Hand-over note after the customer visit

The customer builds research robots and sells them from a catalogue to university labs and to teams that enter robot races. They want a running humanoid robot: two legs, two arms without hands, and a head that carries sensors. Labs will write their own gaits for it. Race teams will run it on a track, see it stumble, and change batteries between heats.

What they need:
- 150 robots a year, at a works cost of no more than 40,000 dollars each.
- 19 driven axes.
- 47 kg with batteries.
- It walks upright, arms hanging, through a door 2.0 m high and 0.8 m wide.
- It runs at 2.5 m/s on a flat track. Allow for footfalls of three times body weight.
- The knees fold at least 105 degrees. Whole arms and legs swing fore and aft through at least 290 degrees, so that it can get up from its front or its back.
- Each forearm's end holds 2 kg with the arm straight out.
- Their chargers are for 16-cell lithium-ion packs, 57.6 V nominal. They want at least 750 Wh on board. Packs must come out without taking off covers, with one hand tool at most.
- A radio stop cuts the power to the joints while the computers keep logging. The robot may sink down when that happens.
- It carries their standard sensors. The lidar is 65 x 65 x 60 mm and 265 g, with four M3 holes on 48 x 36 mm. It needs an open view to all sides, thin posts excepted. The depth camera is 90 x 25 x 25 mm, with two M3 holes 45 mm apart, and watches the ground one to two metres ahead.
- It works in dry halls and on dry outdoor tracks, 5 to 35 °C, with dust.
- Two people can lift it, or a hoist with a strap.

---

**What a footfall asks of the joints**

Nineteen axes have to be shared out first. I give each leg five (hip yaw, roll and pitch, knee, ankle pitch), each arm four and the waist one. A second ankle axis would help sideways balance, but it would put two more drives near the feet and break the count. So the feet stay narrow, and the robot balances sideways by stepping.

My first weight sum comes to about 54 kg, not 47, so I size the legs for 54. Three body weights are then 3 x 54 x 9.81 = 1.6 kN on one foot. Thigh and shank are 400 mm each. With the knee bent 60 degrees, it lies 400 x sin 30 = 200 mm off the line from hip to ankle, which asks for 320 N m. The leg's plane lies 115.5 mm outside the hip roll axis, which asks for 184 N m there. I set the peaks at 360 N m for the knee and 220 N m for hips and waist.

**Nineteen drives from two families**

The cost aim rules out a special drive for each joint. I draw two families, 107 and 82 mm across, each with two motor lengths. Seven hip and waist drives and two knee drives share end shields, first carriers and planets, boards and rear covers. The ten small drives share everything but the parts that follow the motor's length. Only the knee gets its own output stage, with teeth 13 mm wide against 10.

For the gearing I weigh strain-wave reducers against planetary ones. Footfalls drive the joints backwards, and a thin flexing gear cup is a poor place to take that shock. One planetary stage with an 18-tooth sun in an 84-tooth ring gives only 5.7:1, so I put two stages in the same ring: (1 + 84/18) x (1 + 84/27) = 23.3:1. One broached ring serves both stages. At 94 percent efficiency the motors' peaks of 17, 10.2, 3.7 and 1.8 N m become 372, 223, 81 and 39 N m. The joints use 360 at the knee, 220 at hips and waist, 75 at shoulder pitch and roll, 59 at the ankle, and 36 at shoulder yaw and elbow.

Gears are case-hardened steel, and the ring is 42CrMo4. Housings are turned 6061 and output carriers 7075. A crossed-roller bearing takes each output's tipping load, and a lip seal on the output flange keeps dust from the gears on that side.

**Keeping weight out of the lower leg**

A knee drive weighs about 2 kg. At the knee, 0.4 m from the hip, it would add 2 x 0.4² = 0.32 kg m² to every swing of the leg. I put it at the hip, in line with the pitch drive, and work the knee by a crank and a rod inside the thigh. A toothed belt on pulleys of the same 30 mm radius would have to pull the same 12 kN, plus its pretension, inside a thigh 49.5 mm thick. The rod wins.

The rod also pushes, so it must not buckle. A plain bar 12 mm thick and 18.5 deep would fail at π² x 71,000 x 2,664 / 400² = 11.7 kN, just under the load. I mill an I-section 26 mm wide from 7075. Its middle section would hold 48 kN sideways over the full length; the 12 mm ends take some of that away and leave about 40. The crank's pin is held at both ends: a steel cheek runs in a bush in the thigh cover and takes 7.2 of the 12 kN, so the drive's bearing sees only 4.8.

The price is a lever that changes with the knee's angle. It is 30 mm at 56 degrees, 16.8 with the leg straight, 14.3 at full fold and 9.8 with the knee bent 14.9 degrees backwards. The controller therefore holds the rod's force to 12 kN, which leaves 200 N m straight, 170 folded and 118 bent back. A straight leg needs little knee torque, and rising from full fold on both legs takes 265 x 0.342 = 91 N m a knee, so I accept that. A wedge in the thigh stops the shank at -15.3 and 118.3 degrees.

The ankle drive sits 115 mm under the knee and works the foot by a second rod. Its 59 N m balances a 1.6 kN footfall only while the load stays within 59 / 1.6 = 37 mm of the ankle. The robot has to land with the load close to the ankle; a stronger drive would put weight back into the shank.

**Links, skins and 150 a year**

At one or two of each link per robot, forging or casting dies would not pay. The limbs are milled from 7075, and thigh and shank are split into body and cover so that cutters reach their pockets from the open side. Yoke, cradle, foot, hanger and both rods serve left and right alike. Head cap, back pack and arm covers are printed in ASA, which needs no mould.

For the torso I compare a milled box with a frame in a skin. The frame needs less cutting: two 8 mm bulkheads stand 82 mm apart on a floor, with shelves between, and bent 1.2 mm aluminium sheet closes it. The gap suits packs 81 mm wide. Two packs of 2.55 kg can each be pulled out by hand; one pack of 5.1 kg would be awkward beside the arm.

**Wires through joints that turn almost round**

Hip pitch turns 325 degrees, and shoulder pitch and yaw 328 and 329. A loop outside would wrap round the limb, so these leads pass through a tube on the drive's axis and only twist. The waist does the same. Hip yaw, hip roll, knee and shoulder roll have short loops. Each limb is one chain from plug to plug: 4 mm thick in the arms, 7 mm in the legs, and loose cores where it passes through the waist and hip pitch drives.

The power board has two branches. The radio stop opens the one that feeds the joints; computers and sensors hang on converters ahead of that switch.

**Building and mending it**

Drives are built and closed aside. The torso frame goes up on the waist drive, with the pelvis's upper half under it; then come the pelvis's lower half, hips, legs and arms. Leads threaded through hips and shoulders get their far plug soldered on afterwards, since no plug passes the tube. Each output carrier and its flange, and each shank and its cover, are reamed together, numbered and replaced as pairs.

**Against the brief**

The loss of weight that this list asks for before release is not yet in the model: it still has the heavy drives and links.

- 19 axes: met.
- Mass of 47 kg: missed. The estimate is 54 kg, mostly because gears and bearings are sized for the full torques. Before release, drives and milled links have to lose 7 kg, and a weight list has to show where. If that costs footfall torque, I ask the customer whether 54 kg will do.
- Door: met, 1,799 mm high and about 600 wide with straight arms hanging just clear of the hips.
- Footfall: met in part. The knee holds it up to about 65 degrees of bend, and hip roll has 220 N m for 184 while the leg stands upright, but none to spare with it rolled out 1.5 degrees. The ankle holds it only with the load within 37 mm of its axis, and hip pitch within 220 / 1.6 = 138 mm. The controller must check a gait's planned landings before the first step, and refuse the gait if one lies outside these limits; that check isn't in the model yet. Thigh, shank and foot still need their stress and fatigue worked out. I ask the customer whether their running allows these limits, since a stronger ankle drive makes the shank heavier.
- Running at 2.5 m/s: to be tested.
- Stumbles: not shown. The loads of a fall, also after a radio stop, on head, arms and gears have to be worked out, then tested.
- Knee fold: met, 117.5 degrees.
- Limb swing: met, 325 degrees at the hips and 328 at the shoulders. A straight arm has to be rolled out about 5 degrees to pass the hip, the arms have to be held aside while a leg swings past them, and a straight leg meets the shoulder in the last few degrees. The life of the twisted cores is to be tested, the hip's first, and so is getting up.
- 2 kg per arm: met. The shoulder needs 2 x 9.81 x 0.61 = 12 N m, plus about 6 for the arm, and is rated at 26. The elbow needs about 6.5 and is rated at 13.
- Energy: met, 2 x 57.6 V x 7.5 Ah = 864 Wh, for the customer's chargers.
- Battery change: met, with one 2.5 mm key and one screw per pack, while the left arm is held aside.
- Radio stop: met in the circuit, still to be tested. There are no brakes, so the robot sinks onto its knee stops.
- Sensors: met for the level view and down to about 40 degrees, where the shoulders begin to stand in the way; the head covers the lidar from above. The lidar hangs under the cap with only the face loop's posts beside it, and the camera, tilted 50 degrees down, meets the ground 1.5 m ahead. To cover one to two metres it must see 10 degrees either side, which its data sheet has to confirm.
- Dust and 5 to 35 °C: to be tested. The torso is vented, and the drives' rear covers are open round their sockets, so rain is out. Dust gets in there too: the sockets need gaskets and the vents filters, which are not drawn yet.
- Lifting: met with a strap through the handles on the torso's top; the 530 N load each of the deck's rear M4 screws with under 300 N, of about 5,000 at grade 8.8. The handles' middles are 132 mm apart and the head is 128 mm wide, so the strap has to run up behind the head, from the rear ends of the openings; the robot then hangs leaning a little forward. By hand it is to be tested. An opening of 46 x 19 mm would take only two or three fingers, and 54 kg can slip from them. A large hand is about 95 mm wide and 35 thick, so each opening is 104 x 42 mm, which leaves 9 and 7 mm to spare. On the standing robot the handles are at shoulder height, too high for half its weight on one hand, so two people have to try the lift with it switched off and lying, one at both handles and one under the thighs.
- Cost at 150 a year: not costed. The shared drives, the links that fit both sides and the printed covers serve it. A priced parts list has to show before release whether 40,000 dollars are enough.

design.py (build123d, millimetres) builds the pieces and their assembly, and ends with product, the parts list, where each made piece names the folder of its shop programs. Its other words: bodies: what moves as one, the first standing still; joins: how the copies of a body hold; joints: a tree, each at 0 in the pose drawn; loops: pins that close a linkage; couples: gears, screws, belts and cables; cables: drawn only; order: each copy with the way it comes from, and how far; show: about six seconds of the product at work; yearly: how many are made in a year; spec: the ratings, loads, sizes and flows of such a product; drives: what moves each axis; tools: tool points with their payload; balances: it walks, flies, swims or balances; tolerances: datums, sizes and fits that matter, by piece. Part 1 of 4:

FILE: design.py
"""Running humanoid with 19 driven axes. Link frames: X forward, Y left, Z up; a drive's frame has Z along its output."""

import math
from bisect import bisect
from collections import defaultdict
from dataclasses import dataclass, replace
from functools import cache
from itertools import accumulate

from build123d import *


# ---------------------------------------------------------------- fits and screws
PLAY = 0.04  # a pilot is this much under its H7 bore
BOND = 0.05  # room for adhesive in a bonded seat
TIGHT = 0.03  # interference of a press fit between made pieces
BUSH_OVER = 0.04  # wrapped bushes are sold so much over size
PIN_OVER, PIN_UNDER = 0.01, 0.02  # ISO 8734 m6 pins are so much over size; a hole that must grip one is reamed so much under
PIN_SLIP = 0.03  # where a link slides onto two or more of a drive's dowels, its holes are reamed so much over
BEARING_OVER = 0.005  # a shaft in a ball bearing is so much over size: k5
JOURNAL = 0.02  # a shaft that runs in a wrapped bush is so much under size: f7
BUSH_PLAY = 0.02  # a fitted bush's bore over its nominal size
LEAD = 0.4  # lead-in chamfer
PITCH = {2.5: 0.45, 3: 0.5, 4: 0.7, 5: 0.8, 6: 1.0}  # ISO 261 coarse threads
CLEARANCE = {2.5: 2.9, 3: 3.4, 4: 4.5, 5: 5.5, 6: 6.6}  # ISO 273 medium
HEAD = {2.5: 4.5, 3: 5.5, 4: 7, 5: 8.5, 6: 10}  # ISO 4762 head diameters
COUNTERBORE = {2.5: 5, 3: 6, 4: 7.5, 5: 9, 6: 11}
KEY = {2.5: 2, 3: 2.5, 4: 3, 5: 4, 6: 5}
BUTTON = {2.9: (5.5, 2.4, 2), 3: (5.7, 1.65, 2), 4: (7.6, 2.2, 2.5), 5: (9.5, 2.75, 3)}  # ISO 7380 and pan heads: diameter, height and key
PILOT = 2.3  # for a 2.9 tapping screw
UP = (Align.CENTER, Align.CENTER, Align.MIN)


def polar(radius, angle, centre=(0, 0)):
    return centre[0] + radius * math.cos(math.radians(angle)), centre[1] + radius * math.sin(math.radians(angle))


def circle_of(diameter, count, start=0, centre=(0, 0)):
    return [polar(diameter / 2, start + k * 360 / count, centre) for k in range(count)]


def level(z, way=1):
    """The plane at height z, looking up or down; points on it keep their x, and looking down their y turns over."""
    return Plane((0, 0, z), x_dir=(1, 0, 0), z_dir=(0, 0, way))


def from_top(z, way, spots):
    """A face at height z that looks up or down, and (x, y) spots on it."""
    return level(z, way), [(x, way * y) for x, y in spots]


def from_side(y, way, spots):
    """A face at y that looks left or right, and (x, z) spots on it."""
    return Plane((0, y, 0), x_dir=(1, 0, 0), z_dir=(0, way, 0)), [(x, -way * z) for x, z in spots]


def from_front(x, way, spots):
    """A face at x that looks forward or back, and (y, z) spots on it."""
    return Plane((x, 0, 0), x_dir=(0, 1, 0), z_dir=(way, 0, 0)), [(y, way * z) for y, z in spots]


def both(spots):
    """Spots and their mirror images about the first coordinate."""
    return [(way * spot[0], *spot[1:]) for spot in spots for way in (1, -1)]


def four(a, b):
    return [(a, b), (-a, b), (-a, -b), (a, -b)]


def belt(circles, inset=0):
    """The face inside a belt that runs anticlockwise round circles (x, y, radius); one of negative radius presses in from outside."""
    insets = inset if isinstance(inset, list) else [inset] * len(circles)
    wheels, runs, edges = [(Vector(x, y), r - i) for (x, y, r), i in zip(circles, insets)], [], []
    for (a, ra), (b, rb) in zip(wheels, wheels[1:] + wheels[:1]):
        out = (b - a).normalized().rotate(Axis.Z, -math.degrees(math.acos((ra - rb) / (b - a).length)))
        runs.append((a + out * ra, b + out * rb))
    for before, run in zip(runs[-1:] + runs, runs):
        edges += [Edge.make_tangent_arc(before[1], before[1] - before[0], run[0]), Edge.make_line(*run)]
    return Face(Wire(edges))


def filleted(corners, radius=0):
    """The face of a polygon whose corners (x, y) or (x, y, radius) are rounded."""
    plain, ends, edges = [Vector(*c[:2]) for c in corners], [], []
    for k, corner in enumerate(corners):
        here, r = plain[k], corner[2] if len(corner) > 2 else radius
        back, on = (plain[k - 1] - here).normalized(), (plain[(k + 1) % len(plain)] - here).normalized()
        reach = r / math.tan(math.acos(back.dot(on)) / 2)
        ends.append((here + back * reach, here + on * reach))
        edges += [Edge.make_tangent_arc(ends[-1][0], -back, ends[-1][1])] if r else []
    return Face(Wire(edges + [Edge.make_line(a[1], b[0]) for a, b in zip(ends, ends[1:] + ends[:1])]))


def oblong(x0, x1, y0, y1, radius=0):
    return filleted([(x0, y0), (x1, y0), (x1, y1), (x0, y1)], radius)


def octagon(half_x, half_y, corner):
    return [(half_x, half_y - corner), (half_x - corner, half_y), (corner - half_x, half_y), (-half_x, half_y - corner),
            (-half_x, corner - half_y), (corner - half_x, -half_y), (half_x - corner, -half_y), (half_x, corner - half_y)]


def disc(x, y, radius):
    return Face(Wire.make_circle(radius, Plane((x, y, 0))))


def pocket(face, bosses, radius):
    """A pocket's outline less its bosses, with corners that a cutter of that radius reaches."""
    left = max(face.cut(*bosses).faces(), key=lambda f: f.area) if bosses else face
    return Face(left.outer_wire().offset_2d(-radius).offset_2d(radius), left.inner_wires())


PLANES = {"Z": lambda at: Plane.XY.offset(at), "Y": lambda at: Plane.XZ.offset(-at), "X": lambda at: Plane.YZ.offset(at)}
AXES = {"X": Vector(1, 0, 0), "Y": Vector(0, 1, 0), "Z": Vector(0, 0, 1)}


def prism(face, axis, start, end, mode=Mode.ADD):
    """Extrudes a face, drawn in the two other coordinates, along an axis."""
    extrude(PLANES[axis](start) * face, abs(end - start), dir=AXES[axis] * (end - start), mode=mode)


def domed(circles, insets, axis, start, band, crown, tilt=0, wall=0, mode=Mode.ADD):
    """A half shell's body: upright from start to band, then rounded in by insets to a flat crown, which may slope by tilt."""
    insets, sections = insets if isinstance(insets, list) else [insets] * len(circles), []
    for k in range(4):
        rise, draw = math.sin(math.radians(25 * k)) / math.sin(math.radians(75)), (1 - math.cos(math.radians(25 * k))) / (1 - math.cos(math.radians(75)))
        sections.append(PLANES[axis](band + (crown - band) * rise) * Rot(tilt * rise, 0, 0) * belt(circles, [wall + i * draw for i in insets]))
    add(Solid.make_loft([s.outer_wire() for s in sections]), mode=mode)
    prism(belt(circles, wall), axis, start, band, mode)


def mirrored(left):
    with BuildPart() as right:
        mirror(left, about=Plane.XZ)
    return right.part


def chamfered(corners):
    """A lathe outline of (diameter, z) or (diameter, z, chamfer) corners, as (radius, z) points."""
    points, plain = [], [Vector(c[0] / 2, c[1]) for c in corners]
    for k, corner in enumerate(corners):
        here, ends = plain[k], (plain[k - 1], plain[(k + 1) % len(plain)])
        points += [here + (end - here).normalized() * corner[2] for end in ends] if len(corner) > 2 else [here]
    return [(p.X, p.Y) for p in points]


def turned(corners, plane=Plane.XY, mode=Mode.ADD):
    """Revolves a lathe outline about the plane's normal."""
    with BuildSketch(Plane(plane.origin, x_dir=plane.x_dir, z_dir=-plane.y_dir)) as outline:
        with BuildLine():
            Polyline(*chamfered(corners), close=True)
        make_face()
    revolve(outline.sketch, Axis(plane.origin, plane.z_dir), mode=mode)


def holes(plane, spots, steps, point=False):
    """Holes into the face that plane lies on; steps are (diameter, depth), and point leaves a drill's tip."""
    if not spots:
        return
    corners, top = [(0, 0)], 0
    for diameter, depth in steps:
        corners, top = corners + [(diameter, -top), (diameter, -depth)], depth
    with BuildPart(mode=Mode.PRIVATE) as drill:
        turned(corners + [(0, -top - point * steps[-1][0] / 2 * math.tan(math.radians(20)))])
    add([plane.location * Pos(*spot) * drill.part for spot in spots], mode=Mode.SUBTRACT)


def tapped(plane, spots, size, depth, through=False):
    """Threads at their major diameter; a blind one is drilled two pitches deeper."""
    core = [] if through else [(size - PITCH[size], depth + 2 * PITCH[size])]
    holes(plane, spots, [(size, depth), *core], point=not through)


def cleared(plane, spots, size, depth, sunk=0):
    """Clearance holes, with a counterbore for the head where sunk is given."""
    holes(plane, spots, [(COUNTERBORE[size], sunk)] * bool(sunk) + [(CLEARANCE[size], depth)])


def pilots(plane, spots, depth=12):
    """For tapping screws in printed pieces; they end in a cone that needs no support."""
    for spot in spots:
        turned([(0, 0), (PILOT, 0), (PILOT, -depth), (0, -depth - PILOT)], plane.shift_origin(plane.from_local_coords(spot)), Mode.SUBTRACT)


def bored(plane, diameter, depth, at=(0, 0), lead=LEAD):
    """A seat with a lead-in."""
    turned([(0, 0), (diameter + 2 * lead, 0), (diameter, -lead), (diameter, -depth), (0, -depth)], plane.shift_origin(plane.from_local_coords(at)), Mode.SUBTRACT)


def countersink(size):
    """For ISO 10642 heads."""
    return round(2.24 * size + 0.2, 1)


def countersunk(plane, spots, size, depth):
    head, hole = countersink(size), CLEARANCE[size]
    for spot in spots:
        turned([(0, 1), (head, 1), (head, 0), (hole, (hole - head) / 2), (hole, -depth), (0, -depth)], plane.shift_origin(plane.from_local_coords(spot)), Mode.SUBTRACT)


def make_turned(outline):
    with BuildPart() as part:
        turned(outline)
    return part.part


def make_ring(bore, outside, width):
    return make_turned([(bore, 0), (outside, 0), (outside, width), (bore, width)])


def pin_outline(*steps, bore=0):
    """A stepped pin from z = 0 up; steps are (diameter, length)."""
    ends = [0, *accumulate(length for _, length in steps)]
    corners = [(diameter, z) for (diameter, _), low, high in zip(steps, ends, ends[1:]) for z in (low, high)]
    return [(bore, 0), (*corners[0], LEAD), *corners[1:-1], (*corners[-1], LEAD), (bore, ends[-1])]


def make_screw(standard, size, length):
    """Cap screw, button head screw, countersunk screw or pan head tapping screw."""
    if standard == "ISO4762":
        high, key, head = size, KEY[size], [(size, 0), (HEAD[size], 0), (HEAD[size], size, 0.1 * size)]
    elif standard == "ISO10642":
        high, key, head = 0, BUTTON[size][2], [(size, -0.62 * size), (2.24 * size, 0)]
    else:
        across, high, key = BUTTON[size]
        head = [(size, 0), (across, 0), (across, 0.2 * high), (0.8 * across, 0.7 * high), (0.5 * across, high)]
    with BuildPart() as screw:
        turned([(0, -length), (size, -length, 0.12 * size), *head, (0, high)])
        with BuildSketch(level(high)):
            RegularPolygon(key / 2, 6, major_radius=False)
        extrude(amount=-0.55 * (high or 0.8 * size), mode=Mode.SUBTRACT)
    return screw.part


def make_dowel(diameter, length):
    return make_turned(pin_outline((diameter, length)))


def make_pin(diameter, length):
    return make_dowel(diameter + PIN_OVER, length)


def make_needle_cage(bore, outside, width):
    return make_ring(bore + 0.03, outside - 0.02, width - 0.3)


def make_bush(bore, outside, width):
    return make_ring(bore + BUSH_PLAY, outside + BUSH_OVER, width)


def make_flanged_bush(bore, outside, width, flange):
    """Its flange lies on z = 0, and is as thick as its wall."""
    wall = (outside - bore) / 2
    return make_turned([(bore + BUSH_PLAY, wall), (flange, wall), (flange, 0), (outside + BUSH_OVER, 0), (outside + BUSH_OVER, wall - width), (bore + BUSH_PLAY, wall - width)])


def make_nut():
    """ISO 4032 M4."""
    with BuildPart() as nut:
        with BuildSketch():
            RegularPolygon(3.5, 6, major_radius=False)
            Circle(2, mode=Mode.SUBTRACT)
        extrude(amount=3.2)
    return nut.part


def section(x, y0, y1, z0, z1, n, mid):
    """The outline across X at x: y0 to y1 wide at height mid, z0 to z1 high. n: 2 an ellipse, 3 full, 6 nearly square."""
    y, half, edges = (y0 + y1) / 2, (y1 - y0) / 2, []
    for high in (z1 - mid, z0 - mid):
        turns = [k * math.pi / 400 for k in range(401)]
        rise = [abs(math.sin(t)) ** (2 / n) if 0 < k < 400 else 0 for k, t in enumerate(turns)]
        fine = [Vector(x, y + half * math.copysign(abs(math.cos(t)) ** (2 / n), math.cos(t)), mid + high * r) for t, r in zip(turns, rise)]
        run = [0, *accumulate((b - a).length for a, b in zip(fine, fine[1:]))]
        spots = [(bisect(run, s := run[-1] * k / 12) - 1, s) for k in range(1, 12)]
        points = [fine[0], *(fine[i] + (fine[i + 1] - fine[i]) * ((s - run[i]) / (run[i + 1] - run[i])) for i, s in spots), fine[-1]]
        ways = [Vector(0, 0, way * high).normalized() * (run[-1] / 12) for way in (1, -1)]
        edges.append(Edge.make_spline(points, ways, parameters=list(range(13)), scale=False))
    return Wire(edges)


def even(rows, count=20):
    """Rows at even steps, on curves that pass through the given ones and never overshoot them."""
    steps = [math.hypot(b[0] - a[0], max(abs(v - u) for u, v in zip(a[1:5], b[1:5]))) for a, b in zip(rows, rows[1:])]
    rates = [[(v - u) / h for u, v in zip(a, b)] for a, b, h in zip(rows, rows[1:], steps)]
    slopes = [rates[0], *([2 * p * q / (p + q) if p * q > 0 else 0 for p, q in zip(a, b)] for a, b in zip(rates, rates[1:])), rates[-1]]
    out = []
    for i in range(count):
        s, k = i * sum(steps) / (count - 1), 0
        while k < len(steps) - 1 and s > steps[k]:
            s, k = s - steps[k], k + 1
        t, h = s / steps[k], steps[k]
        out.append([(1 + 2 * t) * (1 - t) ** 2 * a + t * (1 - t) ** 2 * h * p + t * t * (3 - 2 * t) * b + t * t * (t - 1) * h * q for a, b, p, q in zip(rows[k], rows[k + 1], slopes[k], slopes[k + 1])])
    return out


def body(rows, at=Plane.XY):
    """A smooth solid along the plane's X through rows (x, y0, y1, z0, z1, n, mid)."""
    return Solid.make_loft([at * section(*row) for row in even(rows)])


# ---------------------------------------------------------------- joint drives
# Inner-rotor motor, two planetary stages in one ring gear, and a crossed-roller bearing; two families, each in two lengths
# z = 0 is the face that a link bolts to; the drive lies under it.
RING_TEETH, PLANETS = 84, 3
BACKLASH = 0.03  # taken off each tooth
COLLAR = 1.5  # of the carrier, behind the output bearing
RUNNING_GAP = 0.5  # between faces that pass each other
END_PLAY, SHIM = 0.3, 0.2  # at each face of a planet, and the hardened shims behind the planets
FLOAT = 0.15  # of the output sun on its spigot, so that the planets share the load
SHIELD = 1.5  # thickness of the end shield's flange
SPIGOT = 1.5  # centres the ring gear in the housing
OUTPUT_PILOT = 2  # centres the next link
CASE_DOWEL = (4, 28, 5)  # carries a large drive's torque from its ring gear into the link: diameter, length, and how far it stands out
REAR_DOWEL = (4, 16, 6)  # the same from the knee drive's back into its mount
REAR_DOWEL_HOLE = REAR_DOWEL[0] + PIN_SLIP
GROOVE, FIN, GROOVE_DEPTH = 5, 1.5, 4.5  # cooling ribs round the housings
AIR_GAP = 0.5  # between rotor and stator
# Each encoder reads a nonius disc of 32 pole pairs on its own side of the board; poles of 1.28 mm leave no field at the other one.
CODE_DISC, CODE_GAP = (30, 1.5), 1.3  # outside and thickness; from the board, over a sensor 0.9 high
BOARD = 1.6  # FR4
BOARD_ROOM = 3.4  # for the board's parts
HEAT_PAD = (-34.5, -23.5, 25, 3)  # between a large driver's transistors and the cover: x from, to; half length; thickness
COVER_WALL, COVER_SCREW = 2, 3
FLANGE_HOLLOW = 12  # three blind holes lighten a hip drive's output flange
TUBE_WALL = 0.5  # of the cable tube
LEAD_HOLE, SENSOR_HOLE = 2, 0.8  # in the board, for a motor lead and for a lead of the windings' thermistor
MOUNT_SCREWS, OUTPUT_SCREWS = 6, 6
OWN_SCREW_ANGLE = 90  # the two screws that close the drive, whose heads clock it in its link


@dataclass(frozen=True)
class Stage:
    sun: int
    planet: int

    ratio = property(lambda s: 1 + RING_TEETH / s.sun)
    centres = property(lambda s: (RING_TEETH - s.planet) / 2)  # in modules
    shift = property(lambda s: s.centres - (s.sun + s.planet) / 2)  # of the sun


# Suns and ring have a multiple of three teeth, so the planets go in any way round.
FIRST, OUTPUT = Stage(18, 33), Stage(27, 28)
RATIO = FIRST.ratio * OUTPUT.ratio


@dataclass(frozen=True)
class Connector:
    name: str
    socket: tuple  # along the lead, across, high
    plug: tuple
    pins: tuple  # x, y, hole: plus, minus and two signals


XT30 = Connector("Drive", (6, 14, 6), (14, 16, 8), ((0, -4.5, 1.9), (0, 0.5, 1.9), (-1, 4.8, 0.9), (1, 4.8, 0.9)))  # XT30 (2+2), poles 5 apart
HYBRID = Connector("Large", (8, 17, 6), (14, 19, 8), ((0, -4.5, 3), (0, 4.5, 3), (-2.2, 0, 0.9), (2.2, 0, 0.9)))  # low 60 A power and signal connector
XT90 = Connector("Power", (11, 22, 16), (16, 24, 10), ((0, -5.45, 3.8), (0, 5.45, 3.8), (-3.2, 0, 0.9), (3.2, 0, 0.9)))  # XT90 (2+2), poles 10.9 apart


@dataclass(frozen=True)
class Drive:
    name: str
    family: str
    gears: str  # whose output stage and output bearing it has
    outside: float
    bolts: float  # bolt circle at both ends of the housing
    screw: float
    pilot: float
    cap: tuple  # z of the pilot's top and of the cap's back
    bearing: tuple  # crossed-roller bearing: bore, outside, width
    bearing_front: float
    flange: tuple  # output flange: diameter, height of its face
    output: tuple  # output face: pilot, bolt circle, screw, dowel
    dowels: tuple  # in that face: length, how far they stand out, angles
    case_dowels: int
    module: float
    ring: tuple  # ring gear: outside of the rim, thickness of the flange
    cage: tuple  # needle cage of an output planet: bore, outside, and its width, which is the teeth's
    pin: tuple  # its pin: shank, the shank's length, bore
    first_cage: tuple
    first: tuple  # first stage: width of the teeth, thickness of the carrier, length of the pins
    planet_holes: tuple  # lighten the first planets: circle, diameter, count
    rotor_bearing: tuple  # bore, outside, width
    bearing_span: float  # from the first rotor bearing to the second
    web: float  # of the rotor hub
    sun_bore: float  # of the output sun
    tube: float
    motor: tuple  # stator outside, air gap diameter, rotor bore, height of the end windings
    stack: float
    slots: int
    cover_screws: int
    connector: Connector
    socket_radius: float
    torque: tuple  # of the motor, rated and peak
    cable: float

    bearing_back = property(lambda d: d.bearing_front - d.bearing[2])
    carrier_back = property(lambda d: d.bearing_back - COLLAR)
    housing_front = property(lambda d: d.cap[1] - d.ring[1])
    planet_front = property(lambda d: d.carrier_back - END_PLAY)
    first_carrier_front = property(lambda d: d.planet_front - d.cage[2] - 2 * END_PLAY)
    first_front = property(lambda d: d.first_carrier_front - d.first[1] - END_PLAY)
    shield_front = property(lambda d: d.first_front - d.first[0] - END_PLAY)
    ring_back = property(lambda d: d.shield_front + 0.1)
    shield_floor = property(lambda d: d.first_front - d.first_cage[2] - END_PLAY - SHIM)
    boss_back = property(lambda d: d.shield_floor - d.bearing_span - d.rotor_bearing[2])
    stack_front = property(lambda d: d.shield_front - SHIELD - RUNNING_GAP - d.motor[3])
    stack_back = property(lambda d: d.stack_front - d.stack)
    board_front = property(lambda d: d.stack_back - d.motor[3] - 1)
    board_back = property(lambda d: d.board_front - BOARD)
    housing_back = property(lambda d: d.board_back - BOARD_ROOM + COVER_WALL)
    rim_back = property(lambda d: d.housing_back - COVER_WALL)
    back = property(lambda d: d.rim_back - COVER_WALL)
    board = property(lambda d: d.motor[0] + 2)
    board_bore = property(lambda d: d.tube + 2)
    mount_spots = property(lambda d: circle_of(d.bolts, MOUNT_SCREWS))
    own_spots = property(lambda d: circle_of(d.bolts, 2, OWN_SCREW_ANGLE))
    case_dowel_spots = property(lambda d: [polar(d.bolts / 2, angle) for angle in (30, 210, 150, 330)[:d.case_dowels]])
    cover_spots = property(lambda d: circle_of(d.bolts, d.cover_screws, 180 / d.cover_screws))
    output_spots = property(lambda d: circle_of(d.output[1], OUTPUT_SCREWS, 30))
    dowel_spots = property(lambda d: [polar(d.output[1] / 2, angle) for angle in d.dowels[2]])
    dowel_hole = property(lambda d: d.output[3] + PIN_SLIP * (len(d.dowel_spots) > 1))  # in the next link
    dowel_end = property(lambda d: d.flange[1] + d.dowels[1] - d.dowels[0])
    planet_spots = property(lambda d: circle_of(2 * d.module * OUTPUT.centres, PLANETS))
    first_spots = property(lambda d: circle_of(2 * d.module * FIRST.centres, PLANETS))
    lead_spots = property(lambda d: [polar(d.motor[1] / 2 + 3.5, 180 + 30 * k) for k in (-1, 0, 1)])
    sensor_spots = property(lambda d: both([(1.3, d.motor[1] / 2 + 3.5)]))  # as the board sees them


# Bearings: crossed roller 70 x 90 x 10, 70 x 86 x 8 and 50 x 66 x 8; 6802 and 689 at the rotor; DIN 5405 needle cages in the planets
# At peak torque the output suns' flanks bear 1250 (hip), 1400 (knee) and 1350 (shoulder) MPa, and their roots 400, 500 and 470.
HIP = Drive("Hip", "Large", "Large", outside=107, bolts=100, screw=4, pilot=90, cap=(3, -13), bearing=(70, 90, 10), bearing_front=-1.5, flange=(75, 10), output=(40, 56, 5, 6),
            dowels=(22, 4.5, (60, -60)), case_dowels=4, module=1, ring=(92, 2.5), cage=(14, 18, 10), pin=(11, 11, 6), first_cage=(8, 11, 8), first=(5, 3.5, 12), planet_holes=(21, 5, 8),
            rotor_bearing=(15, 24, 5), bearing_span=7, web=2, sun_bore=19, tube=11, motor=(92, 70, 60, 4), stack=18, slots=24,
            cover_screws=4, connector=HYBRID, socket_radius=37, torque=(3, 10.2), cable=7)
# A longer motor and wider teeth. Its crank has a second bearing in the thigh cover, so a slimmer one does here, inside the pilot
KNEE = replace(HIP, name="Knee", gears="Knee", cap=(8, -13), bearing=(70, 86, 8), bearing_front=4.5, output=(40, 56, 5, 8), dowels=(18, 6, (60, -60)),
               cage=(14, 18, 13), pin=(11, 14.5, 4), stack=30, torque=(5, 17))
SHOULDER = Drive("Shoulder", "Small", "Small", outside=82, bolts=76, screw=3, pilot=68, cap=(3, -10), bearing=(50, 66, 8), bearing_front=-1, flange=(55, 8), output=(26, 40, 4, 5),
                 dowels=(16, 4, (180,)), case_dowels=0, module=0.6, ring=(56, 2), cage=(8, 11, 8), pin=(7, 9, 3), first_cage=(4, 7, 7), first=(3.5, 3, 10), planet_holes=(0, 0, 0),
                 rotor_bearing=(9, 17, 4), bearing_span=5, web=1.5, sun_bore=11, tube=6, motor=(68, 50, 42, 3.5), stack=18, slots=18,
                 cover_screws=6, connector=XT30, socket_radius=25, torque=(1.2, 3.7), cable=4)
ELBOW = replace(SHOULDER, name="Elbow", stack=9, torque=(0.6, 1.8))  # a shorter motor


def flanks(module, teeth, shift, tip, root, thin, steps=2):
    """(radius, half angle) up one flank of a 20 degree involute tooth."""
    pressure, pitch = math.radians(20), module * teeth / 2
    base, involute = pitch * math.cos(pressure), lambda a: math.tan(a) - a
    half = (module * (math.pi / 2 + 2 * shift * math.tan(pressure)) - thin) / (2 * pitch) + involute(pressure)
    radii = [max(base, root) + (tip - max(base, root)) * k / steps for k in range(steps + 1)]
    return [(root, math.degrees(half))] * (root < base) + [(r, math.degrees(half - involute(math.acos(base / r)))) for r in radii]


def outer_teeth(d, teeth, shift=0):
    return flanks(d.module, teeth, shift, d.module * (teeth / 2 + 1 + shift), d.module * (teeth / 2 - 1.25 + shift), BACKLASH)


def ring_gaps(d, steps=2):
    return flanks(d.module, RING_TEETH, 0, d.module * (RING_TEETH / 2 + 1.25), d.module * (RING_TEETH / 2 - 0.9), -BACKLASH, steps)


def sun_teeth(d, stage):
    return outer_teeth(d, stage.sun, stage.shift)


def sun_spline(d, steps=2):
    """The output sun's outline above its root fillets, with room for the retaining compound."""
    teeth = sun_teeth(d, OUTPUT)
    return flanks(d.module, OUTPUT.sun, OUTPUT.shift, teeth[-1][0] + BOND / 2, teeth[0][0] + 0.4 * d.module, BACKLASH - BOND, steps)


def toothed(flank, teeth, low, high, mode=Mode.ADD):
    """Extrudes a toothed outline with one tooth on +x."""
    edges, step = [], 360 / teeth
    for k in range(teeth):
        sides = [[polar(r, k * step + way * a) for r, a in flank] for way in (-1, 1)]
        edges += [Edge.make_three_point_arc(*side[-3:]) for side in sides] + [Edge.make_line(*side[:2]) for side in sides if len(side) > 3]
        edges += [Edge.make_line(sides[0][-1], sides[1][-1]), Edge.make_line(sides[1][0], polar(flank[0][0], (k + 1) * step - flank[0][1]))]
    extrude(Pos(0, 0, low) * Face(Wire(edges)), high - low, dir=(0, 0, 1), mode=mode)


def grooves(d):
    """The front face of each groove, between the threads at the two ends; the knee's radial screws keep their land."""
    start, end = d.housing_front - 3.5 * d.screw, d.housing_back + 10.5
    fronts = [start - k * (GROOVE + FIN) for k in range(int((start - end + FIN) / (GROOVE + FIN)))]
    return [z for z in fronts if d is not KNEE or abs(z - GROOVE / 2 - KNEE_MOUNT_SCREW_Z) > GROOVE + FIN]


def housing_outline(d, ribbed=True):
    """The end shield lies on the front of its inner rib, and the stator on the back."""
    bore, rib, seat, root = d.motor[0] + BOND, d.motor[0] - 3, d.board + 0.2, d.outside - 2 * GROOVE_DEPTH
    ribs = [corner for z in grooves(d) * ribbed for corner in ((d.outside, z), (root, z), (root, z - GROOVE), (d.outside, z - GROOVE))]
    return [(bore, d.housing_front, LEAD), (d.outside, d.housing_front, LEAD), *ribs, (d.outside, d.housing_back, LEAD), (seat, d.housing_back, LEAD),
            (seat, d.board_front), (bore, d.board_front, 0.2), (bore, d.stack_front), (rib, d.stack_front), (rib, d.shield_front - SHIELD), (bore, d.shield_front - SHIELD)]


def housing(d):
    with BuildPart() as part:
        turned(housing_outline(d))
        tapped(level(d.housing_front), d.mount_spots + d.own_spots, d.screw, 2.75 * d.screw)
        holes(level(d.housing_front), d.case_dowel_spots, [(CASE_DOWEL[0], CASE_DOWEL[1] - CASE_DOWEL[2] + d.housing_front + 0.5)], point=True)
        tapped(level(d.housing_back, -1), d.cover_spots, COVER_SCREW, 8)
        if d is KNEE:
            holes(level(d.housing_back, -1), d.case_dowel_spots, [(REAR_DOWEL[0], REAR_DOWEL[1] - REAR_DOWEL[2] - COVER_WALL + 0.5)], point=True)
            for plane in knee_mount_planes(d.outside):
                tapped(plane, [(0, 0)], KNEE_MOUNT_SCREW, (d.outside - d.motor[0]) / 2 + 2, through=True)
    return part.part


def ring_spigot(d):
    """Centres the ring gear in the cap."""
    return max(d.bearing[1], d.ring[0])


def cap_outline(d):
    (top, back), seat, seal, step = d.cap, d.bearing[1], d.flange[0] + 6, d.bearing_back + 0.2
    mouth = [(ring_spigot(d), back, LEAD)] + [(ring_spigot(d), step), (seat, step, 0.3)] * (ring_spigot(d) > seat)
    return [(seal, top, LEAD), (d.pilot - PLAY, top, LEAD), (d.pilot - PLAY, 0), (d.outside, 0, LEAD), (d.outside, back, LEAD), *mouth, (seat, d.bearing_front), (seal, d.bearing_front)]


def cap(d):
    with BuildPart() as part:
        turned(cap_outline(d))
        cleared(level(0), d.mount_spots + d.own_spots, d.screw, -d.cap[1])
        holes(level(0), d.case_dowel_spots, [(CASE_DOWEL[0], -d.cap[1])])
    return part.part


def ring_front(d):
    """Where the teeth begin: a small ring is recessed for the carrier's collar."""
    return d.planet_front if d.ring[0] < d.bearing[1] else d.bearing_back


def ring_gear_outline(d):
    bore, front, back, rim = 2 * ring_gaps(d)[0][0] - 0.5, ring_spigot(d) - PLAY, d.motor[0], d.ring[0]
    recess = [(d.bearing[1] - 6, ring_front(d)), (d.bearing[1] - 6, d.bearing_back)] * (rim < d.bearing[1])
    spigot = [(back, d.housing_front - SPIGOT, LEAD), (rim, d.housing_front - SPIGOT)] * (rim < back)
    return [(bore, ring_front(d)), *recess, (front, d.bearing_back, 0.3), (front, d.cap[1]), (d.outside, d.cap[1]), (d.outside, d.housing_front),
            (back, d.housing_front), *spigot, (rim, d.ring_back, LEAD), (bore, d.ring_back)]


def ring_gear(d):
    """Its flange is clamped between cap and housing, and its face holds the output bearing's outer ring."""
    with BuildPart() as part:
        turned(ring_gear_outline(d))
        toothed(ring_gaps(d), RING_TEETH, d.ring_back, ring_front(d), Mode.SUBTRACT)
        cleared(level(d.cap[1]), d.mount_spots + d.own_spots, d.screw, d.ring[1])
        holes(level(d.cap[1]), d.case_dowel_spots, [(CASE_DOWEL[0], d.ring[1])])
    return part.part


def carrier_bore(d):
    return d.output[0] - 6


def carrier_outline(d):
    seat, front = d.bearing[0], d.bearing_front - 0.05
    return [(carrier_bore(d), front, LEAD), (seat, front, LEAD), (seat, d.bearing_back), (seat + 4, d.bearing_back), (seat + 4, d.carrier_back), (carrier_bore(d), d.carrier_back)]


def carrier(d):
    front, thick = level(d.bearing_front), d.bearing_front - d.carrier_back
    with BuildPart() as part:
        turned(carrier_outline(d))
        holes(front, d.dowel_spots, [(d.output[3] - PIN_UNDER, d.bearing_front - d.dowel_end + 0.5)], point=True)
        holes(front, d.planet_spots, [(d.pin[0], thick)])
        tapped(front, d.output_spots, d.output[2], thick, through=True)
    return part.part


def flange_outline(d):
    """Its rear spigot carries the cable tube, and guides the output sun."""
    (outside, face), pilot, spigot, guide = d.flange, d.output[0] - PLAY, carrier_bore(d) + TIGHT, d.sun_bore - FLOAT
    mouth, bore, top, floor, end = d.output[0] - 8, d.tube + 0.03, d.flange[1] + OUTPUT_PILOT, tube_ends(d)[1], d.planet_front - 5
    return [(bore, floor, LEAD), (mouth, floor), (mouth, top, LEAD), (pilot, top, LEAD), (pilot, face), (outside, face, 0.8), (outside, d.bearing_front),
            (spigot, d.bearing_front), (spigot, d.bearing_front - 4, LEAD), (guide, d.bearing_front - 4), (guide, end, LEAD), (bore, end, LEAD)]


def pins_in_flange(d):
    return d.carrier_back + d.pin[1] > d.bearing_front


def flange(d):
    """Clamps the output bearing's inner ring to the carrier, under the screws of the next link; the dowels go through all three."""
    face, thick = level(d.flange[1]), d.flange[1] - d.bearing_front
    with BuildPart() as part:
        turned(flange_outline(d))
        cleared(face, d.output_spots, d.output[2], thick)
        holes(face, d.dowel_spots, [(d.output[3] - PIN_UNDER, thick)])
        holes(face, d.planet_spots * pins_in_flange(d), [(d.pin[0], thick)])
        holes(level(d.bearing_front, -1), d.planet_spots * (d is HIP), [(FLANGE_HOLLOW, thick - 2)])
    return part.part


def planet_pin_outline(d):
    """Pressed into the carrier up to its shoulder; the needles run on it."""
    return pin_outline((d.pin[0] + TIGHT, d.pin[1]), (d.cage[0] - 0.01, d.cage[2] + END_PLAY), bore=d.pin[2])


def planet_outline(d, stage, outside):
    """From z = 0 down; its bore is the needles' race. A first planet has a hub as long as its cage."""
    (_, bore, long), wide = (d.first_cage, d.first[0]) if stage is FIRST else (d.cage, d.cage[2])
    hub = [(bore + 3.5, -wide), (bore + 3.5, -long)] * (long > wide)
    return [(bore + 0.01, 0, 0.3), (outside, 0), (outside, -wide), *hub, (bore + 0.01, -long, 0.3)]


def planet_hole_spots(d, stage):
    return circle_of(d.planet_holes[0], d.planet_holes[2]) if stage is FIRST else []


def planet(d, stage):
    teeth = outer_teeth(d, stage.planet)
    outline = planet_outline(d, stage, 2 * teeth[0][0] - 0.5)
    with BuildPart() as part:
        toothed(teeth, stage.planet, outline[2][1], 0)
        prism(disc(0, 0, teeth[0][0] - 0.5), "Z", outline[2][1], 0, Mode.SUBTRACT)
        turned(outline)
        if spots := planet_hole_spots(d, stage):
            holes(level(0), spots, [(d.planet_holes[1], d.first[0])])
    return part.part


def output_sun_length(d):
    return d.planet_front - d.first_carrier_front + d.first[1]


def output_sun(d):
    """From z = 0 down; its teeth run on through the first carrier, as a spline."""
    with BuildPart() as part:
        toothed(sun_teeth(d, OUTPUT), OUTPUT.sun, -output_sun_length(d), 0)
        bored(level(0), d.sun_bore, output_sun_length(d))
    return part.part


def first_carrier(d, broached=True):
    """A triangle from z = 0 down, with a planet's pin pressed into each corner."""
    thick, pin = d.first[1], d.first_cage[0]
    with BuildPart() as part:
        prism(belt([(*spot, pin / 2 + 4.5 * d.module) for spot in d.first_spots]), "Z", -thick, 0)
        holes(level(0), d.first_spots, [(pin - PIN_UNDER, thick)])
        holes(level(0), [(0, 0)], [(math.floor(2 * sun_spline(d)[0][0]), thick)])
        if broached:
            toothed(sun_spline(d), OUTPUT.sun, -thick, 0, Mode.SUBTRACT)
    return part.part


def shield_dish(d):
    """Bore of the dish that the first planets' hubs run in."""
    return d.motor[1] - 2.5 if d.family == "Large" else d.motor[1] - 6


def end_shield_outline(d):
    """From z = 0 down, dished into the end windings; its boss holds both rotor bearings."""
    _, race, width = d.rotor_bearing
    seat, dish = race - 0.01, shield_dish(d)  # M7
    floor, under, back = (z - d.shield_front for z in (d.shield_floor, d.stack_front + RUNNING_GAP, d.boss_back))
    return [(seat, floor, 0.3), (dish, floor), (dish, 0), (d.motor[0], 0), (d.motor[0], -SHIELD, 0.3), (dish + 4, -SHIELD), (dish + 4, under), (race + 4, under), (race + 4, back, LEAD), (seat, back, 0.3),
            (seat, back + width), (race - 2, back + width), (race - 2, floor - width), (seat, floor - width)]


def sun_shaft_outline(d, blank=False):
    """The first sun is cut on the rotor's hollow shaft; a collar behind its teeth bears on the inner ring."""
    seat, bore, end, teeth = d.rotor_bearing[0] + BEARING_OVER, d.tube + 0.5, d.board_front + CODE_GAP, sun_teeth(d, FIRST)
    front = [(2 * teeth[-1][0], d.first_front), (2 * teeth[-1][0], d.shield_floor + 1), (seat + 2, d.shield_floor + 1), (seat + 2, d.shield_floor)] if blank else [(seat, d.first_front)]
    return [(bore, d.first_front), *front, (seat, d.shield_floor), (seat, end, 0.3), (bore, end)]


def sun_shaft(d):
    with BuildPart() as part:
        toothed(sun_teeth(d, FIRST), FIRST.sun, d.shield_floor, d.first_front)
        turned([(d.rotor_bearing[0] + 2, d.shield_floor), (d.motor[2], d.shield_floor), (d.motor[2], d.shield_floor + 1), (d.rotor_bearing[0] + 2, d.shield_floor + 1)], mode=Mode.SUBTRACT)
        holes(level(d.first_front), [(0, 0)], [(d.tube + 0.5, d.first_front - d.shield_floor)])
        turned(sun_shaft_outline(d))
    return part.part


def hub_outline(d):
    """A cup round the end shield's boss; the driver's capacitors stand in the room behind it."""
    bore, outside, front, end = d.rotor_bearing[0] - TIGHT, d.motor[2] - BOND, d.boss_back - RUNNING_GAP, d.board_front + CODE_GAP + CODE_DISC[1]
    return [(bore, front, 0.2), (d.motor[2] - 3, front), (d.motor[2] - 3, d.stack_front - 0.5), (outside, d.stack_front - 0.5, 0.3), (outside, front - d.web, 0.3),
            (d.rotor_bearing[0] + 5, front - d.web), (d.rotor_bearing[0] + 5, end), (bore, end)]


def cover_outline(d):
    """A large one's rim is under the housing's size, to pass freely into the knee mount."""
    hole, floor, rim = d.tube + 0.5, d.back + COVER_WALL, d.outside - 0.3 * (d.family == "Large")
    return [(hole, floor), (d.pilot - 4, floor), (d.pilot - 4, d.housing_back), (d.board - 3, d.housing_back), (d.board - 3, d.board_back), (d.board + 0.2 - PLAY, d.board_back, 0.3),
            (d.board + 0.2 - PLAY, d.housing_back), (rim, d.housing_back, LEAD), (rim, d.rim_back, LEAD), (d.pilot - PLAY, d.rim_back), (d.pilot - PLAY, d.back, LEAD), (hole, d.back)]


def cover(d):
    """Clamps the driver board by its rim; the socket stands in its window."""
    with BuildPart() as part:
        turned(cover_outline(d))
        cleared(level(d.housing_back), d.cover_spots, COVER_SCREW, COVER_WALL)
        holes(level(d.housing_back), d.case_dowel_spots, [(REAR_DOWEL[0] + 0.2, COVER_WALL)])
        with BuildSketch(level(d.back)):
            with Locations((d.socket_radius, 0)):
                RectangleRounded(d.connector.socket[0] + 1.5, d.connector.socket[1] + 1.5, 1.7)
        extrude(amount=COVER_WALL, mode=Mode.SUBTRACT)
    return part.part


def tube_ends(d):
    return d.back + 0.5, d.bearing_front + 3


def cable_tube(d):
    """Turns with the output, and carries the output encoder's disc."""
    back, front = tube_ends(d)
    return make_turned([(d.tube - 2 * TUBE_WALL, back), (d.tube, back), (d.tube, front), (d.tube - 2 * TUBE_WALL, front)])


def driver_board(d):
    with BuildPart() as part:
        Cylinder(d.board / 2, BOARD, align=UP)
        holes(level(BOARD), [(0, 0)], [(d.board_bore, BOARD)])
        holes(level(BOARD), d.lead_spots, [(LEAD_HOLE, BOARD)])
        holes(level(BOARD), d.sensor_spots, [(SENSOR_HOLE, BOARD)])
        for x, y, hole in d.connector.pins:
            holes(level(BOARD), [(d.socket_radius + x, y)], [(hole, BOARD)])
    return part.part


def stator(d):
    with BuildPart() as part:
        turned([(d.motor[1] + 2 * AIR_GAP, d.stack_back), (d.motor[0], d.stack_back), (d.motor[0], d.stack_front), (d.motor[1] + 2 * AIR_GAP, d.stack_front)])
        with Locations((0, 0, d.stack_back)):
            with PolarLocations(d.motor[1] / 2 + AIR_GAP, d.slots):
                Box(2.4, 1.5, d.stack, align=UP, mode=Mode.SUBTRACT)  # slot mouths
    return part.part


def windings(d):
    """The end windings, with three phase leads and the two of a thermistor, which are soldered to the driver board."""
    inner, outer, high = d.motor[1] + 3.6, d.motor[0] - 4.5, d.motor[3]
    with BuildPart() as part:
        for z, way in ((d.stack_front, 1), (d.stack_back, -1)):
            turned([(inner, z), (outer, z), (outer, z + way * high, 1), (inner, z + way * high, 1)])
        for spots, hole in ((d.lead_spots, LEAD_HOLE), (d.sensor_spots, SENSOR_HOLE)):
            with Locations(*[(x, -y, d.board_back) for x, y in spots]):
                Cylinder(hole / 2 - BOND, BOARD + 2, align=UP)
    return part.part


def rotor(d):
    with BuildPart() as part:
        turned([(d.motor[2], d.stack_back), (d.motor[1], d.stack_back), (d.motor[1], d.stack_front), (d.motor[2], d.stack_front)])
        with Locations((0, 0, d.stack_back)):
            with PolarLocations(d.motor[1] / 2, d.slots * 7 // 6 // 2 * 2):
                Box(4, 0.8, d.stack, align=UP, mode=Mode.SUBTRACT)  # between the magnets
    return part.part


def stage_shim(d):
    """Lies on the first carrier, behind the output planets."""
    return math.ceil(2 * sun_teeth(d, OUTPUT)[-1][0] + 1), math.floor(2 * ring_gaps(d)[0][0] - 0.5), SHIM


def floor_shim(d):
    """Lies in the end shield's dish, behind the first planets."""
    return d.rotor_bearing[1] + 2, shield_dish(d) - 0.5, SHIM


def rotor_spacer(d):
    return d.rotor_bearing[0] + 0.1, d.rotor_bearing[0] + 2.5, RUNNING_GAP


def rotor_disc(d):
    return d.rotor_bearing[0] + BOND, *CODE_DISC


def output_disc(d):
    return d.tube + BOND, *CODE_DISC


def make_heat_pad():
    start, end, half, thick = HEAT_PAD
    with BuildPart() as pad:
        prism(oblong(start, end, -half, half, 2), "Z", 0, thick)
    return pad.part


def make_socket(connector):
    long, across, high = connector.socket
    with BuildPart() as socket:
        with BuildSketch():
            RectangleRounded(long, across, 1.5)
        extrude(amount=high)
        with BuildSketch(level(high)):
            Trapezoid(across - 2, long - 2, 70, rotation=90)  # keyed
        extrude(amount=2 - high, mode=Mode.SUBTRACT)
    return socket.part


def make_plug(connector):
    """The lead that comes and the lead that goes on are threaded first, then soldered to it under its hood; their bend reliefs are left off"""
    long, across, high = connector.socket
    with BuildPart() as plug:
        with BuildSketch():
            RectangleRounded(*connector.plug[:2], 2.5)
        extrude(amount=connector.plug[2])
        with BuildSketch():
            Trapezoid(across - 2, long - 2, 70, rotation=90)
        extrude(amount=2.5 - high)
    return plug.part


CLIP, CLIP_AXIS = 5, 4.6  # length of a cable clip, and the height of a lead over the drive's back
LOOSE_CORES = ((2.9, -2.45), (2, 0), (2.9, 2.45))  # a leg's PTFE cores, with its bus pair between them: diameter, and how far to the side
TUBE_BUSH_WALL = {"Large": 0.5, "Small": 0.3}


def make_cable_clip(lead, raised=0):
    """Holds a lead beside its plug, so that the joint's loop doesn't pull there."""
    with BuildPart() as clip:
        prism(oblong(-lead / 2 - 2, lead / 2 + 2, 0, raised + CLIP_AXIS + 0.35 * lead), "X", -CLIP / 2, CLIP / 2)
        prism(disc(0, raised + CLIP_AXIS, lead / 2), "X", -CLIP, CLIP, Mode.SUBTRACT)
    return clip.part

def make_core_clip():
    """The same for a leg's loose cores, which lie side by side."""
    core, aside = LOOSE_CORES[-1]
    with BuildPart() as clip:
        prism(oblong(-aside - core / 2 - 2, aside + core / 2 + 2, 0, CLIP_AXIS + 0.35 * core), "X", -CLIP / 2, CLIP / 2)
        prism(belt(both([(aside, CLIP_AXIS, core / 2)])), "X", -CLIP, CLIP, Mode.SUBTRACT)
    return clip.part


def make_tube_bush(d):
    """Lines a rim of a drive's tube, where wires twist in it."""
    bore = d.tube - 2 * TUBE_WALL
    lined = bore - 2 * TUBE_BUSH_WALL[d.family]
    return make_turned([(lined, -5), (bore + 0.02, -5, 0.2), (bore + 0.02, 0), (d.tube, 0), (d.tube, 1.2, 0.3), (lined, 1.2, TUBE_BUSH_WALL[d.family])])


def make_large_cap():
    return cap(HIP)


def make_large_ring_gear():
    return ring_gear(HIP)


def make_large_carrier():
    return carrier(HIP)


def make_large_output_flange():
    return flange(HIP)


def make_large_planet_pin():
    return make_turned(planet_pin_outline(HIP))


def make_large_output_planet():
    return planet(HIP, OUTPUT)


def make_large_output_sun():
    return output_sun(HIP)


def make_knee_cap():
    return cap(KNEE)


def make_knee_ring_gear():
    return ring_gear(KNEE)


def make_knee_carrier():
    return carrier(KNEE)


def make_knee_output_flange():
    return flange(KNEE)


def make_knee_planet_pin():
    return make_turned(planet_pin_outline(KNEE))


def make_knee_output_planet():
    return planet(KNEE, OUTPUT)


def make_knee_output_sun():
    return output_sun(KNEE)


def make_small_cap():
    return cap(SHOULDER)


def make_small_ring_gear():
    return ring_gear(SHOULDER)


def make_small_carrier():
    return carrier(SHOULDER)


def make_small_output_flange():
    return flange(SHOULDER)


def make_small_planet_pin():
    return make_turned(planet_pin_outline(SHOULDER))


def make_small_output_planet():
    return planet(SHOULDER, OUTPUT)


def make_small_output_sun():
    return output_sun(SHOULDER)


def make_large_first_carrier():
    return first_carrier(HIP)


def make_large_first_planet():
    return planet(HIP, FIRST)


def make_large_end_shield():
    return make_turned(end_shield_outline(HIP))


def make_large_driver_board():
    return driver_board(HIP)


def make_large_rear_cover():
    return cover(HIP)


def make_small_first_carrier():
    return first_carrier(SHOULDER)


def make_small_first_planet():
    return planet(SHOULDER, FIRST)


def make_small_end_shield():
    return make_turned(end_shield_outline(SHOULDER))


def make_small_driver_board():
    return driver_board(SHOULDER)


def make_small_rear_cover():
    return cover(SHOULDER)


def make_hip_sun_shaft():
    return sun_shaft(HIP)


def make_hip_rotor_hub():
    return make_turned(hub_outline(HIP))


def make_hip_housing():
    return housing(HIP)


def make_hip_cable_tube():
    return cable_tube(HIP)


def make_knee_sun_shaft():
    return sun_shaft(KNEE)


def make_knee_rotor_hub():
    return make_turned(hub_outline(KNEE))


def make_knee_housing():
    return housing(KNEE)


def make_knee_cable_tube():
    return cable_tube(KNEE)


def make_shoulder_sun_shaft():
    return sun_shaft(SHOULDER)


def make_shoulder_rotor_hub():
    return make_turned(hub_outline(SHOULDER))


def make_shoulder_housing():
    return housing(SHOULDER)


def make_shoulder_cable_tube():
    return cable_tube(SHOULDER)


def make_elbow_sun_shaft():
    return sun_shaft(ELBOW)


def make_elbow_rotor_hub():
    return make_turned(hub_outline(ELBOW))


def make_elbow_housing():
    return housing(ELBOW)


def make_elbow_cable_tube():
    return cable_tube(ELBOW)


# ---------------------------------------------------------------- axes
HIP_APART, HIP_DROP, HIP_AHEAD, LEG_OUT = 87.5, 174, 39.5, 115.5  # yaw axes from the middle; hip centre under the waist; pitch axis ahead of the yaw axis; leg plane outside it
THIGH, SHANK, ANKLE_HEIGHT = 400, 400, 70
SHOULDER_AT, SHOULDER_TILT = (5.5, 155, 430), 25  # the pitch axis rises outward
ROLL_AT = (-5.5, 56.5, -16.5)  # from the shoulder pitch flange
YAW_DROP = 134
ELBOW_AT = (18.5, -198)  # x, z from the shoulder yaw flange
HAND_AT = (280, -15)  # x, z of the ball's centre from the elbow


def seat_plate(d):
    """Thickness of a link's plate round the drive's flange."""
    return d.flange[1] - 1


def drive_seat(d, plane, thick=None, sunk=None, extra=0):
    """Pilot bore, dowel holes and counterbored holes in the plate that stands on the plane, for a drive under it; extra mounting screws stand in for the drive's own."""
    thick = thick or seat_plate(d)
    top = plane.offset(thick)
    bored(plane.reverse(), d.pilot, thick)
    holes(plane.reverse(), d.case_dowel_spots, [(CASE_DOWEL[0], CASE_DOWEL[2] + 0.5)], point=True)
    cleared(top, d.mount_spots + d.own_spots[:extra], d.screw, thick, sunk or d.screw + 0.2)
    holes(top, d.own_spots[extra:], [(COUNTERBORE[d.screw], thick)])


def rear_seat(d, plane, thick, recess=None, sunk=0):
    """The same for a drive that is held by its rear cover."""
    bored(plane.reverse(), d.pilot, recess or thick)
    cleared(plane.offset(thick), rear_spots(d), COVER_SCREW, thick, sunk)
    holes(plane.offset(-1).reverse(), d.cover_spots[1::3], [(6.2, 3.2)])  # for the heads of the drive's own screws


def rear_spots(d):
    return [spot for spot in d.cover_spots if spot not in d.cover_spots[1::3]]


def output_seat(d, plane, thick, sunk=0, pilot_depth=None):
    """Pilot bore, dowel holes and screw holes in the plate that stands on an output flange."""
    bored(plane.reverse(), d.output[0], pilot_depth or thick)
    cleared(plane.offset(thick), d.output_spots, d.output[2], thick, sunk)
    holes(plane.reverse(), d.dowel_spots, [(d.dowel_hole, min(thick - 2, 7) if thick > 7 else thick)], point=thick > 7)


# ---------------------------------------------------------------- pelvis: a bar, bevelled above and below its crease
PELVIS_CREASE, PELVIS_BOTTOM = -45, -90
HOOD_ROWS = [(PELVIS_CREASE, 64, 153, 26), (-40, 64, 153, 26), (-11, 58, 145, 29), (0, 49, 128, 24)]  # z, half depth, half width, corner
TRAY_ROWS = [(PELVIS_BOTTOM, 57, 145, 32), (-50, 64, 153, 26), (PELVIS_CREASE, 64, 153, 26)]
PELVIS_SCREWS, PELVIS_DOWELS = four(50, 30), [(50, 18), (-50, -18)]  # join hood and tray from below
HOOD_BOSS, HOOD_ROOF = 10, 3  # thickness at the waist and beside it
YAW_SEAT_Z = PELVIS_BOTTOM + seat_plate(HIP)
YAW_SEAT = Plane((0, HIP_APART, YAW_SEAT_Z), x_dir=(0, -1, 0), z_dir=(0, 0, -1))
WAIST_FACE = Plane((0, 0, 0), x_dir=(-1, 0, 0), z_dir=(0, 0, -1))
PELVIS_SCREW_SEAT = PELVIS_CREASE - 15
HOOD_STEPS, TRAY_STEPS = [(-36, 5), (-24, 2.5), (-13.5, 0)], [(-53, 5), (-68, 2.5), (YAW_SEAT_Z, 0)]  # the room follows the bevels: z
SPLITTER = (22, 46, 16)  # terminal block, where the legs' leads take over from the cores that come through the waist
SPLITTER_AT, SPLITTER_SCREWS = (30, 0), [(30, 28), (30, -28)]


def other_side(plane):
    return Plane(*(Vector(v.X, -v.Y, v.Z) for v in (plane.origin, plane.x_dir, plane.z_dir)))


def bevelled(rows):
    loft([level(z) * filleted(octagon(*sizes)) for z, *sizes in rows], ruled=True)


def pelvis_bosses():
    return [oblong(way * 43, way * 70, side * 12, side * 37, 7) for way in (1, -1) for side in (1, -1)]


def pelvis_room(wider=0, half_x=55, half_y=142.5, corner=31):
    return pocket(filleted(octagon(half_x + wider, half_y + wider, corner - wider)), pelvis_bosses(), 9)


def make_pelvis_hood():
    with BuildPart() as hood:
        bevelled(HOOD_ROWS)
        for z, wider in HOOD_STEPS:
            prism(pelvis_room(wider), "Z", PELVIS_CREASE, z, Mode.SUBTRACT)
        prism(pelvis_room(0, 49, 133.5, 18), "Z", PELVIS_CREASE, -HOOD_BOSS, Mode.SUBTRACT)
        for way in (1, -1):
            prism(pocket(oblong(-46, 46, way * 20, way * 120, 20), [disc(0, 0, HIP.flange[0] / 2 + 1.5), *pelvis_bosses()], 9), "Z", -HOOD_BOSS, -HOOD_ROOF, Mode.SUBTRACT)
        output_seat(HIP, WAIST_FACE, HOOD_BOSS)
        tapped(*from_top(PELVIS_CREASE, -1, PELVIS_SCREWS), 5, 12)
        holes(*from_top(PELVIS_CREASE, -1, PELVIS_DOWELS), [(HIP.output[3], 8)], point=True)
    return hood.part


def make_pelvis_tray():
    with BuildPart() as tray:
        bevelled(TRAY_ROWS)
        for z, wider in TRAY_STEPS:
            prism(pelvis_room(wider), "Z", z, PELVIS_CREASE, Mode.SUBTRACT)
        for plane in (YAW_SEAT, other_side(YAW_SEAT)):
            drive_seat(HIP, plane)
        cleared(*from_top(PELVIS_BOTTOM, -1, PELVIS_SCREWS), 5, PELVIS_CREASE - PELVIS_BOTTOM, PELVIS_SCREW_SEAT - PELVIS_BOTTOM)
        holes(*from_top(PELVIS_CREASE, 1, PELVIS_DOWELS), [(HIP.output[3], 8)], point=True)
        prism(oblong(-40, -14, -24, 24, 9), "Z", PELVIS_BOTTOM, YAW_SEAT_Z, Mode.SUBTRACT)  # the leg cables leave here
        tapped(*from_top(YAW_SEAT_Z, 1, SPLITTER_SCREWS), 3, seat_plate(HIP), through=True)
    return tray.part


# ---------------------------------------------------------------- hip: yoke, cradle and knee mount
HIP_PLATE = 10
HIP_RING = 56.5  # radius of a plate round a large drive
YOKE_TOP = HIP_DROP + YAW_SEAT_Z - HIP.flange[1]
YOKE_FACE = Plane((0, 0, YOKE_TOP), x_dir=(1, 0, 0), z_dir=(0, 0, -1))
ROLL_SEAT = Plane((-43, 0, 0), x_dir=(0, 0, 1), z_dir=(1, 0, 0))
CRADLE_BACK = ROLL_SEAT.origin.X + HIP.flange[1] - HIP_AHEAD
CRADLE_FACE = Plane((CRADLE_BACK, 0, 0), x_dir=(0, 0, 1), z_dir=(1, 0, 0))
THIGH_IN, THIGH_OUT = -26, 23.5
KNEE_SEAT = Plane((0, THIGH_IN, 0), x_dir=(0, 0, -1), z_dir=(0, 1, 0))
KNEE_MOUNT_PLATE, KNEE_MOUNT_OUTSIDE, KNEE_MOUNT_SCREW = 8.5, 114, 4  # floor and screws
KNEE_MOUNT_BACK = KNEE.back - 0.2 - KNEE_MOUNT_PLATE  # in the knee drive's frame
KNEE_MOUNT_RIM = -40
KNEE_MOUNT_SCREW_Z = KNEE_MOUNT_RIM - 6.5
PITCH_SEAT = Plane((0, LEG_OUT + THIGH_IN + KNEE_MOUNT_BACK - HIP.flange[1], 0), x_dir=(-1, 0, 0), z_dir=(0, 1, 0))
# The yoke's upright bears the hip's peak torque and a footfall of three body weights, 330 N m, with 110 MPa at the foot of its gussets.
YOKE_UPRIGHT, GUSSET, GUSSETS_APART = 13.5, 25, 56  # thickness; radius; room between them
# The roll drive's housing is turned under its cover, and has a seventh mounting screw, so that three share each footfall's pull at the top.
ROLL_CLOCK, ROLL_EXTRA, YOKE_SUNK = -OWN_SCREW_ANGLE, 1, 3.8  # how far; the screws added; depth of their heads
CRADLE_FILLET, CRADLE_SADDLE, CRADLE_HORN = 4.5, 3.5, (12, 32.5, -39)  # stiffen the cradle's root; a horn's height, inner z and tip x
CRADLE_SUNK = HIP.output[2] + 0.2  # its screws lie flush, since the ankle's lead passes over them
# The ankle's lead runs along the knee drive, inside the circle that the cradle leaves free, and turns away only beyond the cradle.
KNEE_LEAD_RADIUS, KNEE_SLOT = 57.8, 10  # and half the width of its slot in the mount
CORE_GROOVE = (9, 6.2)  # in the mount's floor, from its bore to the plug: width, depth
KNEE_PLUG = (24, 8)  # how far it reaches out from its socket, and on along the drive
KNEE_GROMMET_Z = (KNEE_MOUNT_RIM - 7, KNEE_MOUNT_RIM - 1)


def make_hip_yoke():
    back, under, half = ROLL_SEAT.origin.X, YOKE_TOP - HIP_PLATE, 38
    front = back + YOKE_UPRIGHT
    with BuildPart() as yoke:
        prism(oblong(front, front + GUSSET, under - GUSSET, under), "Y", -half, half)
        prism(disc(front + GUSSET, under - GUSSET, GUSSET), "Y", -half, half, Mode.SUBTRACT)
        prism(oblong(-GUSSETS_APART / 2, GUSSETS_APART / 2, 0, under, 8.5), "X", front, front + GUSSET, Mode.SUBTRACT)
        prism(belt([(0, 0, half), (back + 1, half - 1, 1), (back + 1, 1 - half, 1)]), "Z", under, YOKE_TOP)
        prism(belt([(0, 0, HIP_RING), (39, YOKE_TOP - 3, 3), (-39, YOKE_TOP - 3, 3)]), "X", back, front)
        output_seat(HIP, YOKE_FACE, HIP_PLATE)
        drive_seat(HIP, Plane(ROLL_SEAT.location * Rot(0, 0, ROLL_CLOCK)), YOKE_UPRIGHT, YOKE_SUNK, ROLL_EXTRA)
    return yoke.part


def make_hip_cradle():
    """One piece for both sides: the right one is turned over."""
    inner, root, (high, start, tip) = PITCH_SEAT.origin.Y, CRADLE_BACK + HIP_PLATE, CRADLE_HORN
    outer, ring = inner + seat_plate(HIP), belt([(0, 0, HIP_RING), (root - 1, 39, 1), (root - 1, -39, 1)])
    with BuildPart() as cradle:
        prism(ring, "Y", inner - high, outer + CRADLE_FILLET)
        prism(oblong(root, 70, outer, 30, CRADLE_FILLET), "Z", -70, 70, Mode.SUBTRACT)
        prism(oblong(tip, 70, -70, 70), "Y", inner - high, inner, Mode.SUBTRACT)
        prism(disc(0, 0, HIP.outside / 2 + 1), "Y", inner - high, inner, Mode.SUBTRACT)
        prism(oblong(root, 0, -start, start, 3.2), "Y", inner - high, inner - CRADLE_SADDLE, Mode.SUBTRACT)
        prism(belt([(12, 32, 8), (inner - high, 32, 8), (0, 0, 38), (inner - high, -32, 8), (12, -32, 8), (0, 0, 38)]), "X", CRADLE_BACK, root)
        output_seat(HIP, CRADLE_FACE, HIP_PLATE, CRADLE_SUNK, pilot_depth=3)
        drive_seat(HIP, PITCH_SEAT)
    return cradle.part


def knee_mount_planes(diameter):
    """Where the radial screws go into the knee drive's housing."""
    return [Plane((x, y, KNEE_MOUNT_SCREW_Z), x_dir=(0, 0, 1), z_dir=(x, y, 0)) for x, y in circle_of(diameter, 6, 30)]


def knee_mount_outline():
    floor, seat, recess = KNEE_MOUNT_BACK + KNEE_MOUNT_PLATE, KNEE.outside + BOND, KNEE.pilot + 0.5
    return [(HIP.output[0], KNEE_MOUNT_BACK, LEAD), (HIP.output[0], floor), (recess, floor), (recess, KNEE.rim_back), (seat, KNEE.rim_back), (seat, KNEE_MOUNT_RIM, LEAD),
            (KNEE_MOUNT_OUTSIDE, KNEE_MOUNT_RIM, 1), (KNEE_MOUNT_OUTSIDE, KNEE_MOUNT_BACK, 2)]


def make_knee_mount():
    """A slit cup on the hip pitch output. The knee drive sits on its shoulder, whose dowels carry the torque, and the radial screws draw its wall tight."""
    floor, shoulder = level(KNEE_MOUNT_BACK + KNEE_MOUNT_PLATE), level(KNEE.rim_back)
    with BuildPart() as mount:
        turned(knee_mount_outline())
        cleared(floor, HIP.output_spots, HIP.output[2], KNEE_MOUNT_PLATE, HIP.output[2] + 0.2)
        holes(floor, HIP.dowel_spots, [(HIP.dowel_hole, KNEE_MOUNT_PLATE)])
        holes(shoulder, KNEE.case_dowel_spots, [(REAR_DOWEL_HOLE, REAR_DOWEL[2] + 0.5)], point=True)
        holes(shoulder, KNEE.cover_spots, [(6.2, 2.2)])  # for the heads of the drive's own screws
        prism(oblong(29, 70, -KNEE_SLOT, KNEE_SLOT, 4.2), "Z", KNEE_MOUNT_BACK, KNEE_MOUNT_RIM, Mode.SUBTRACT)  # for the plug and its lead
        prism(oblong(0, KNEE.socket_radius, -CORE_GROOVE[0] / 2, CORE_GROOVE[0] / 2), "Z", floor.origin.Z - CORE_GROOVE[1], floor.origin.Z, Mode.SUBTRACT)
        for plane in knee_mount_planes(KNEE_MOUNT_OUTSIDE):
            countersunk(plane, [(0, 0)], KNEE_MOUNT_SCREW, 4)
    return mount.part
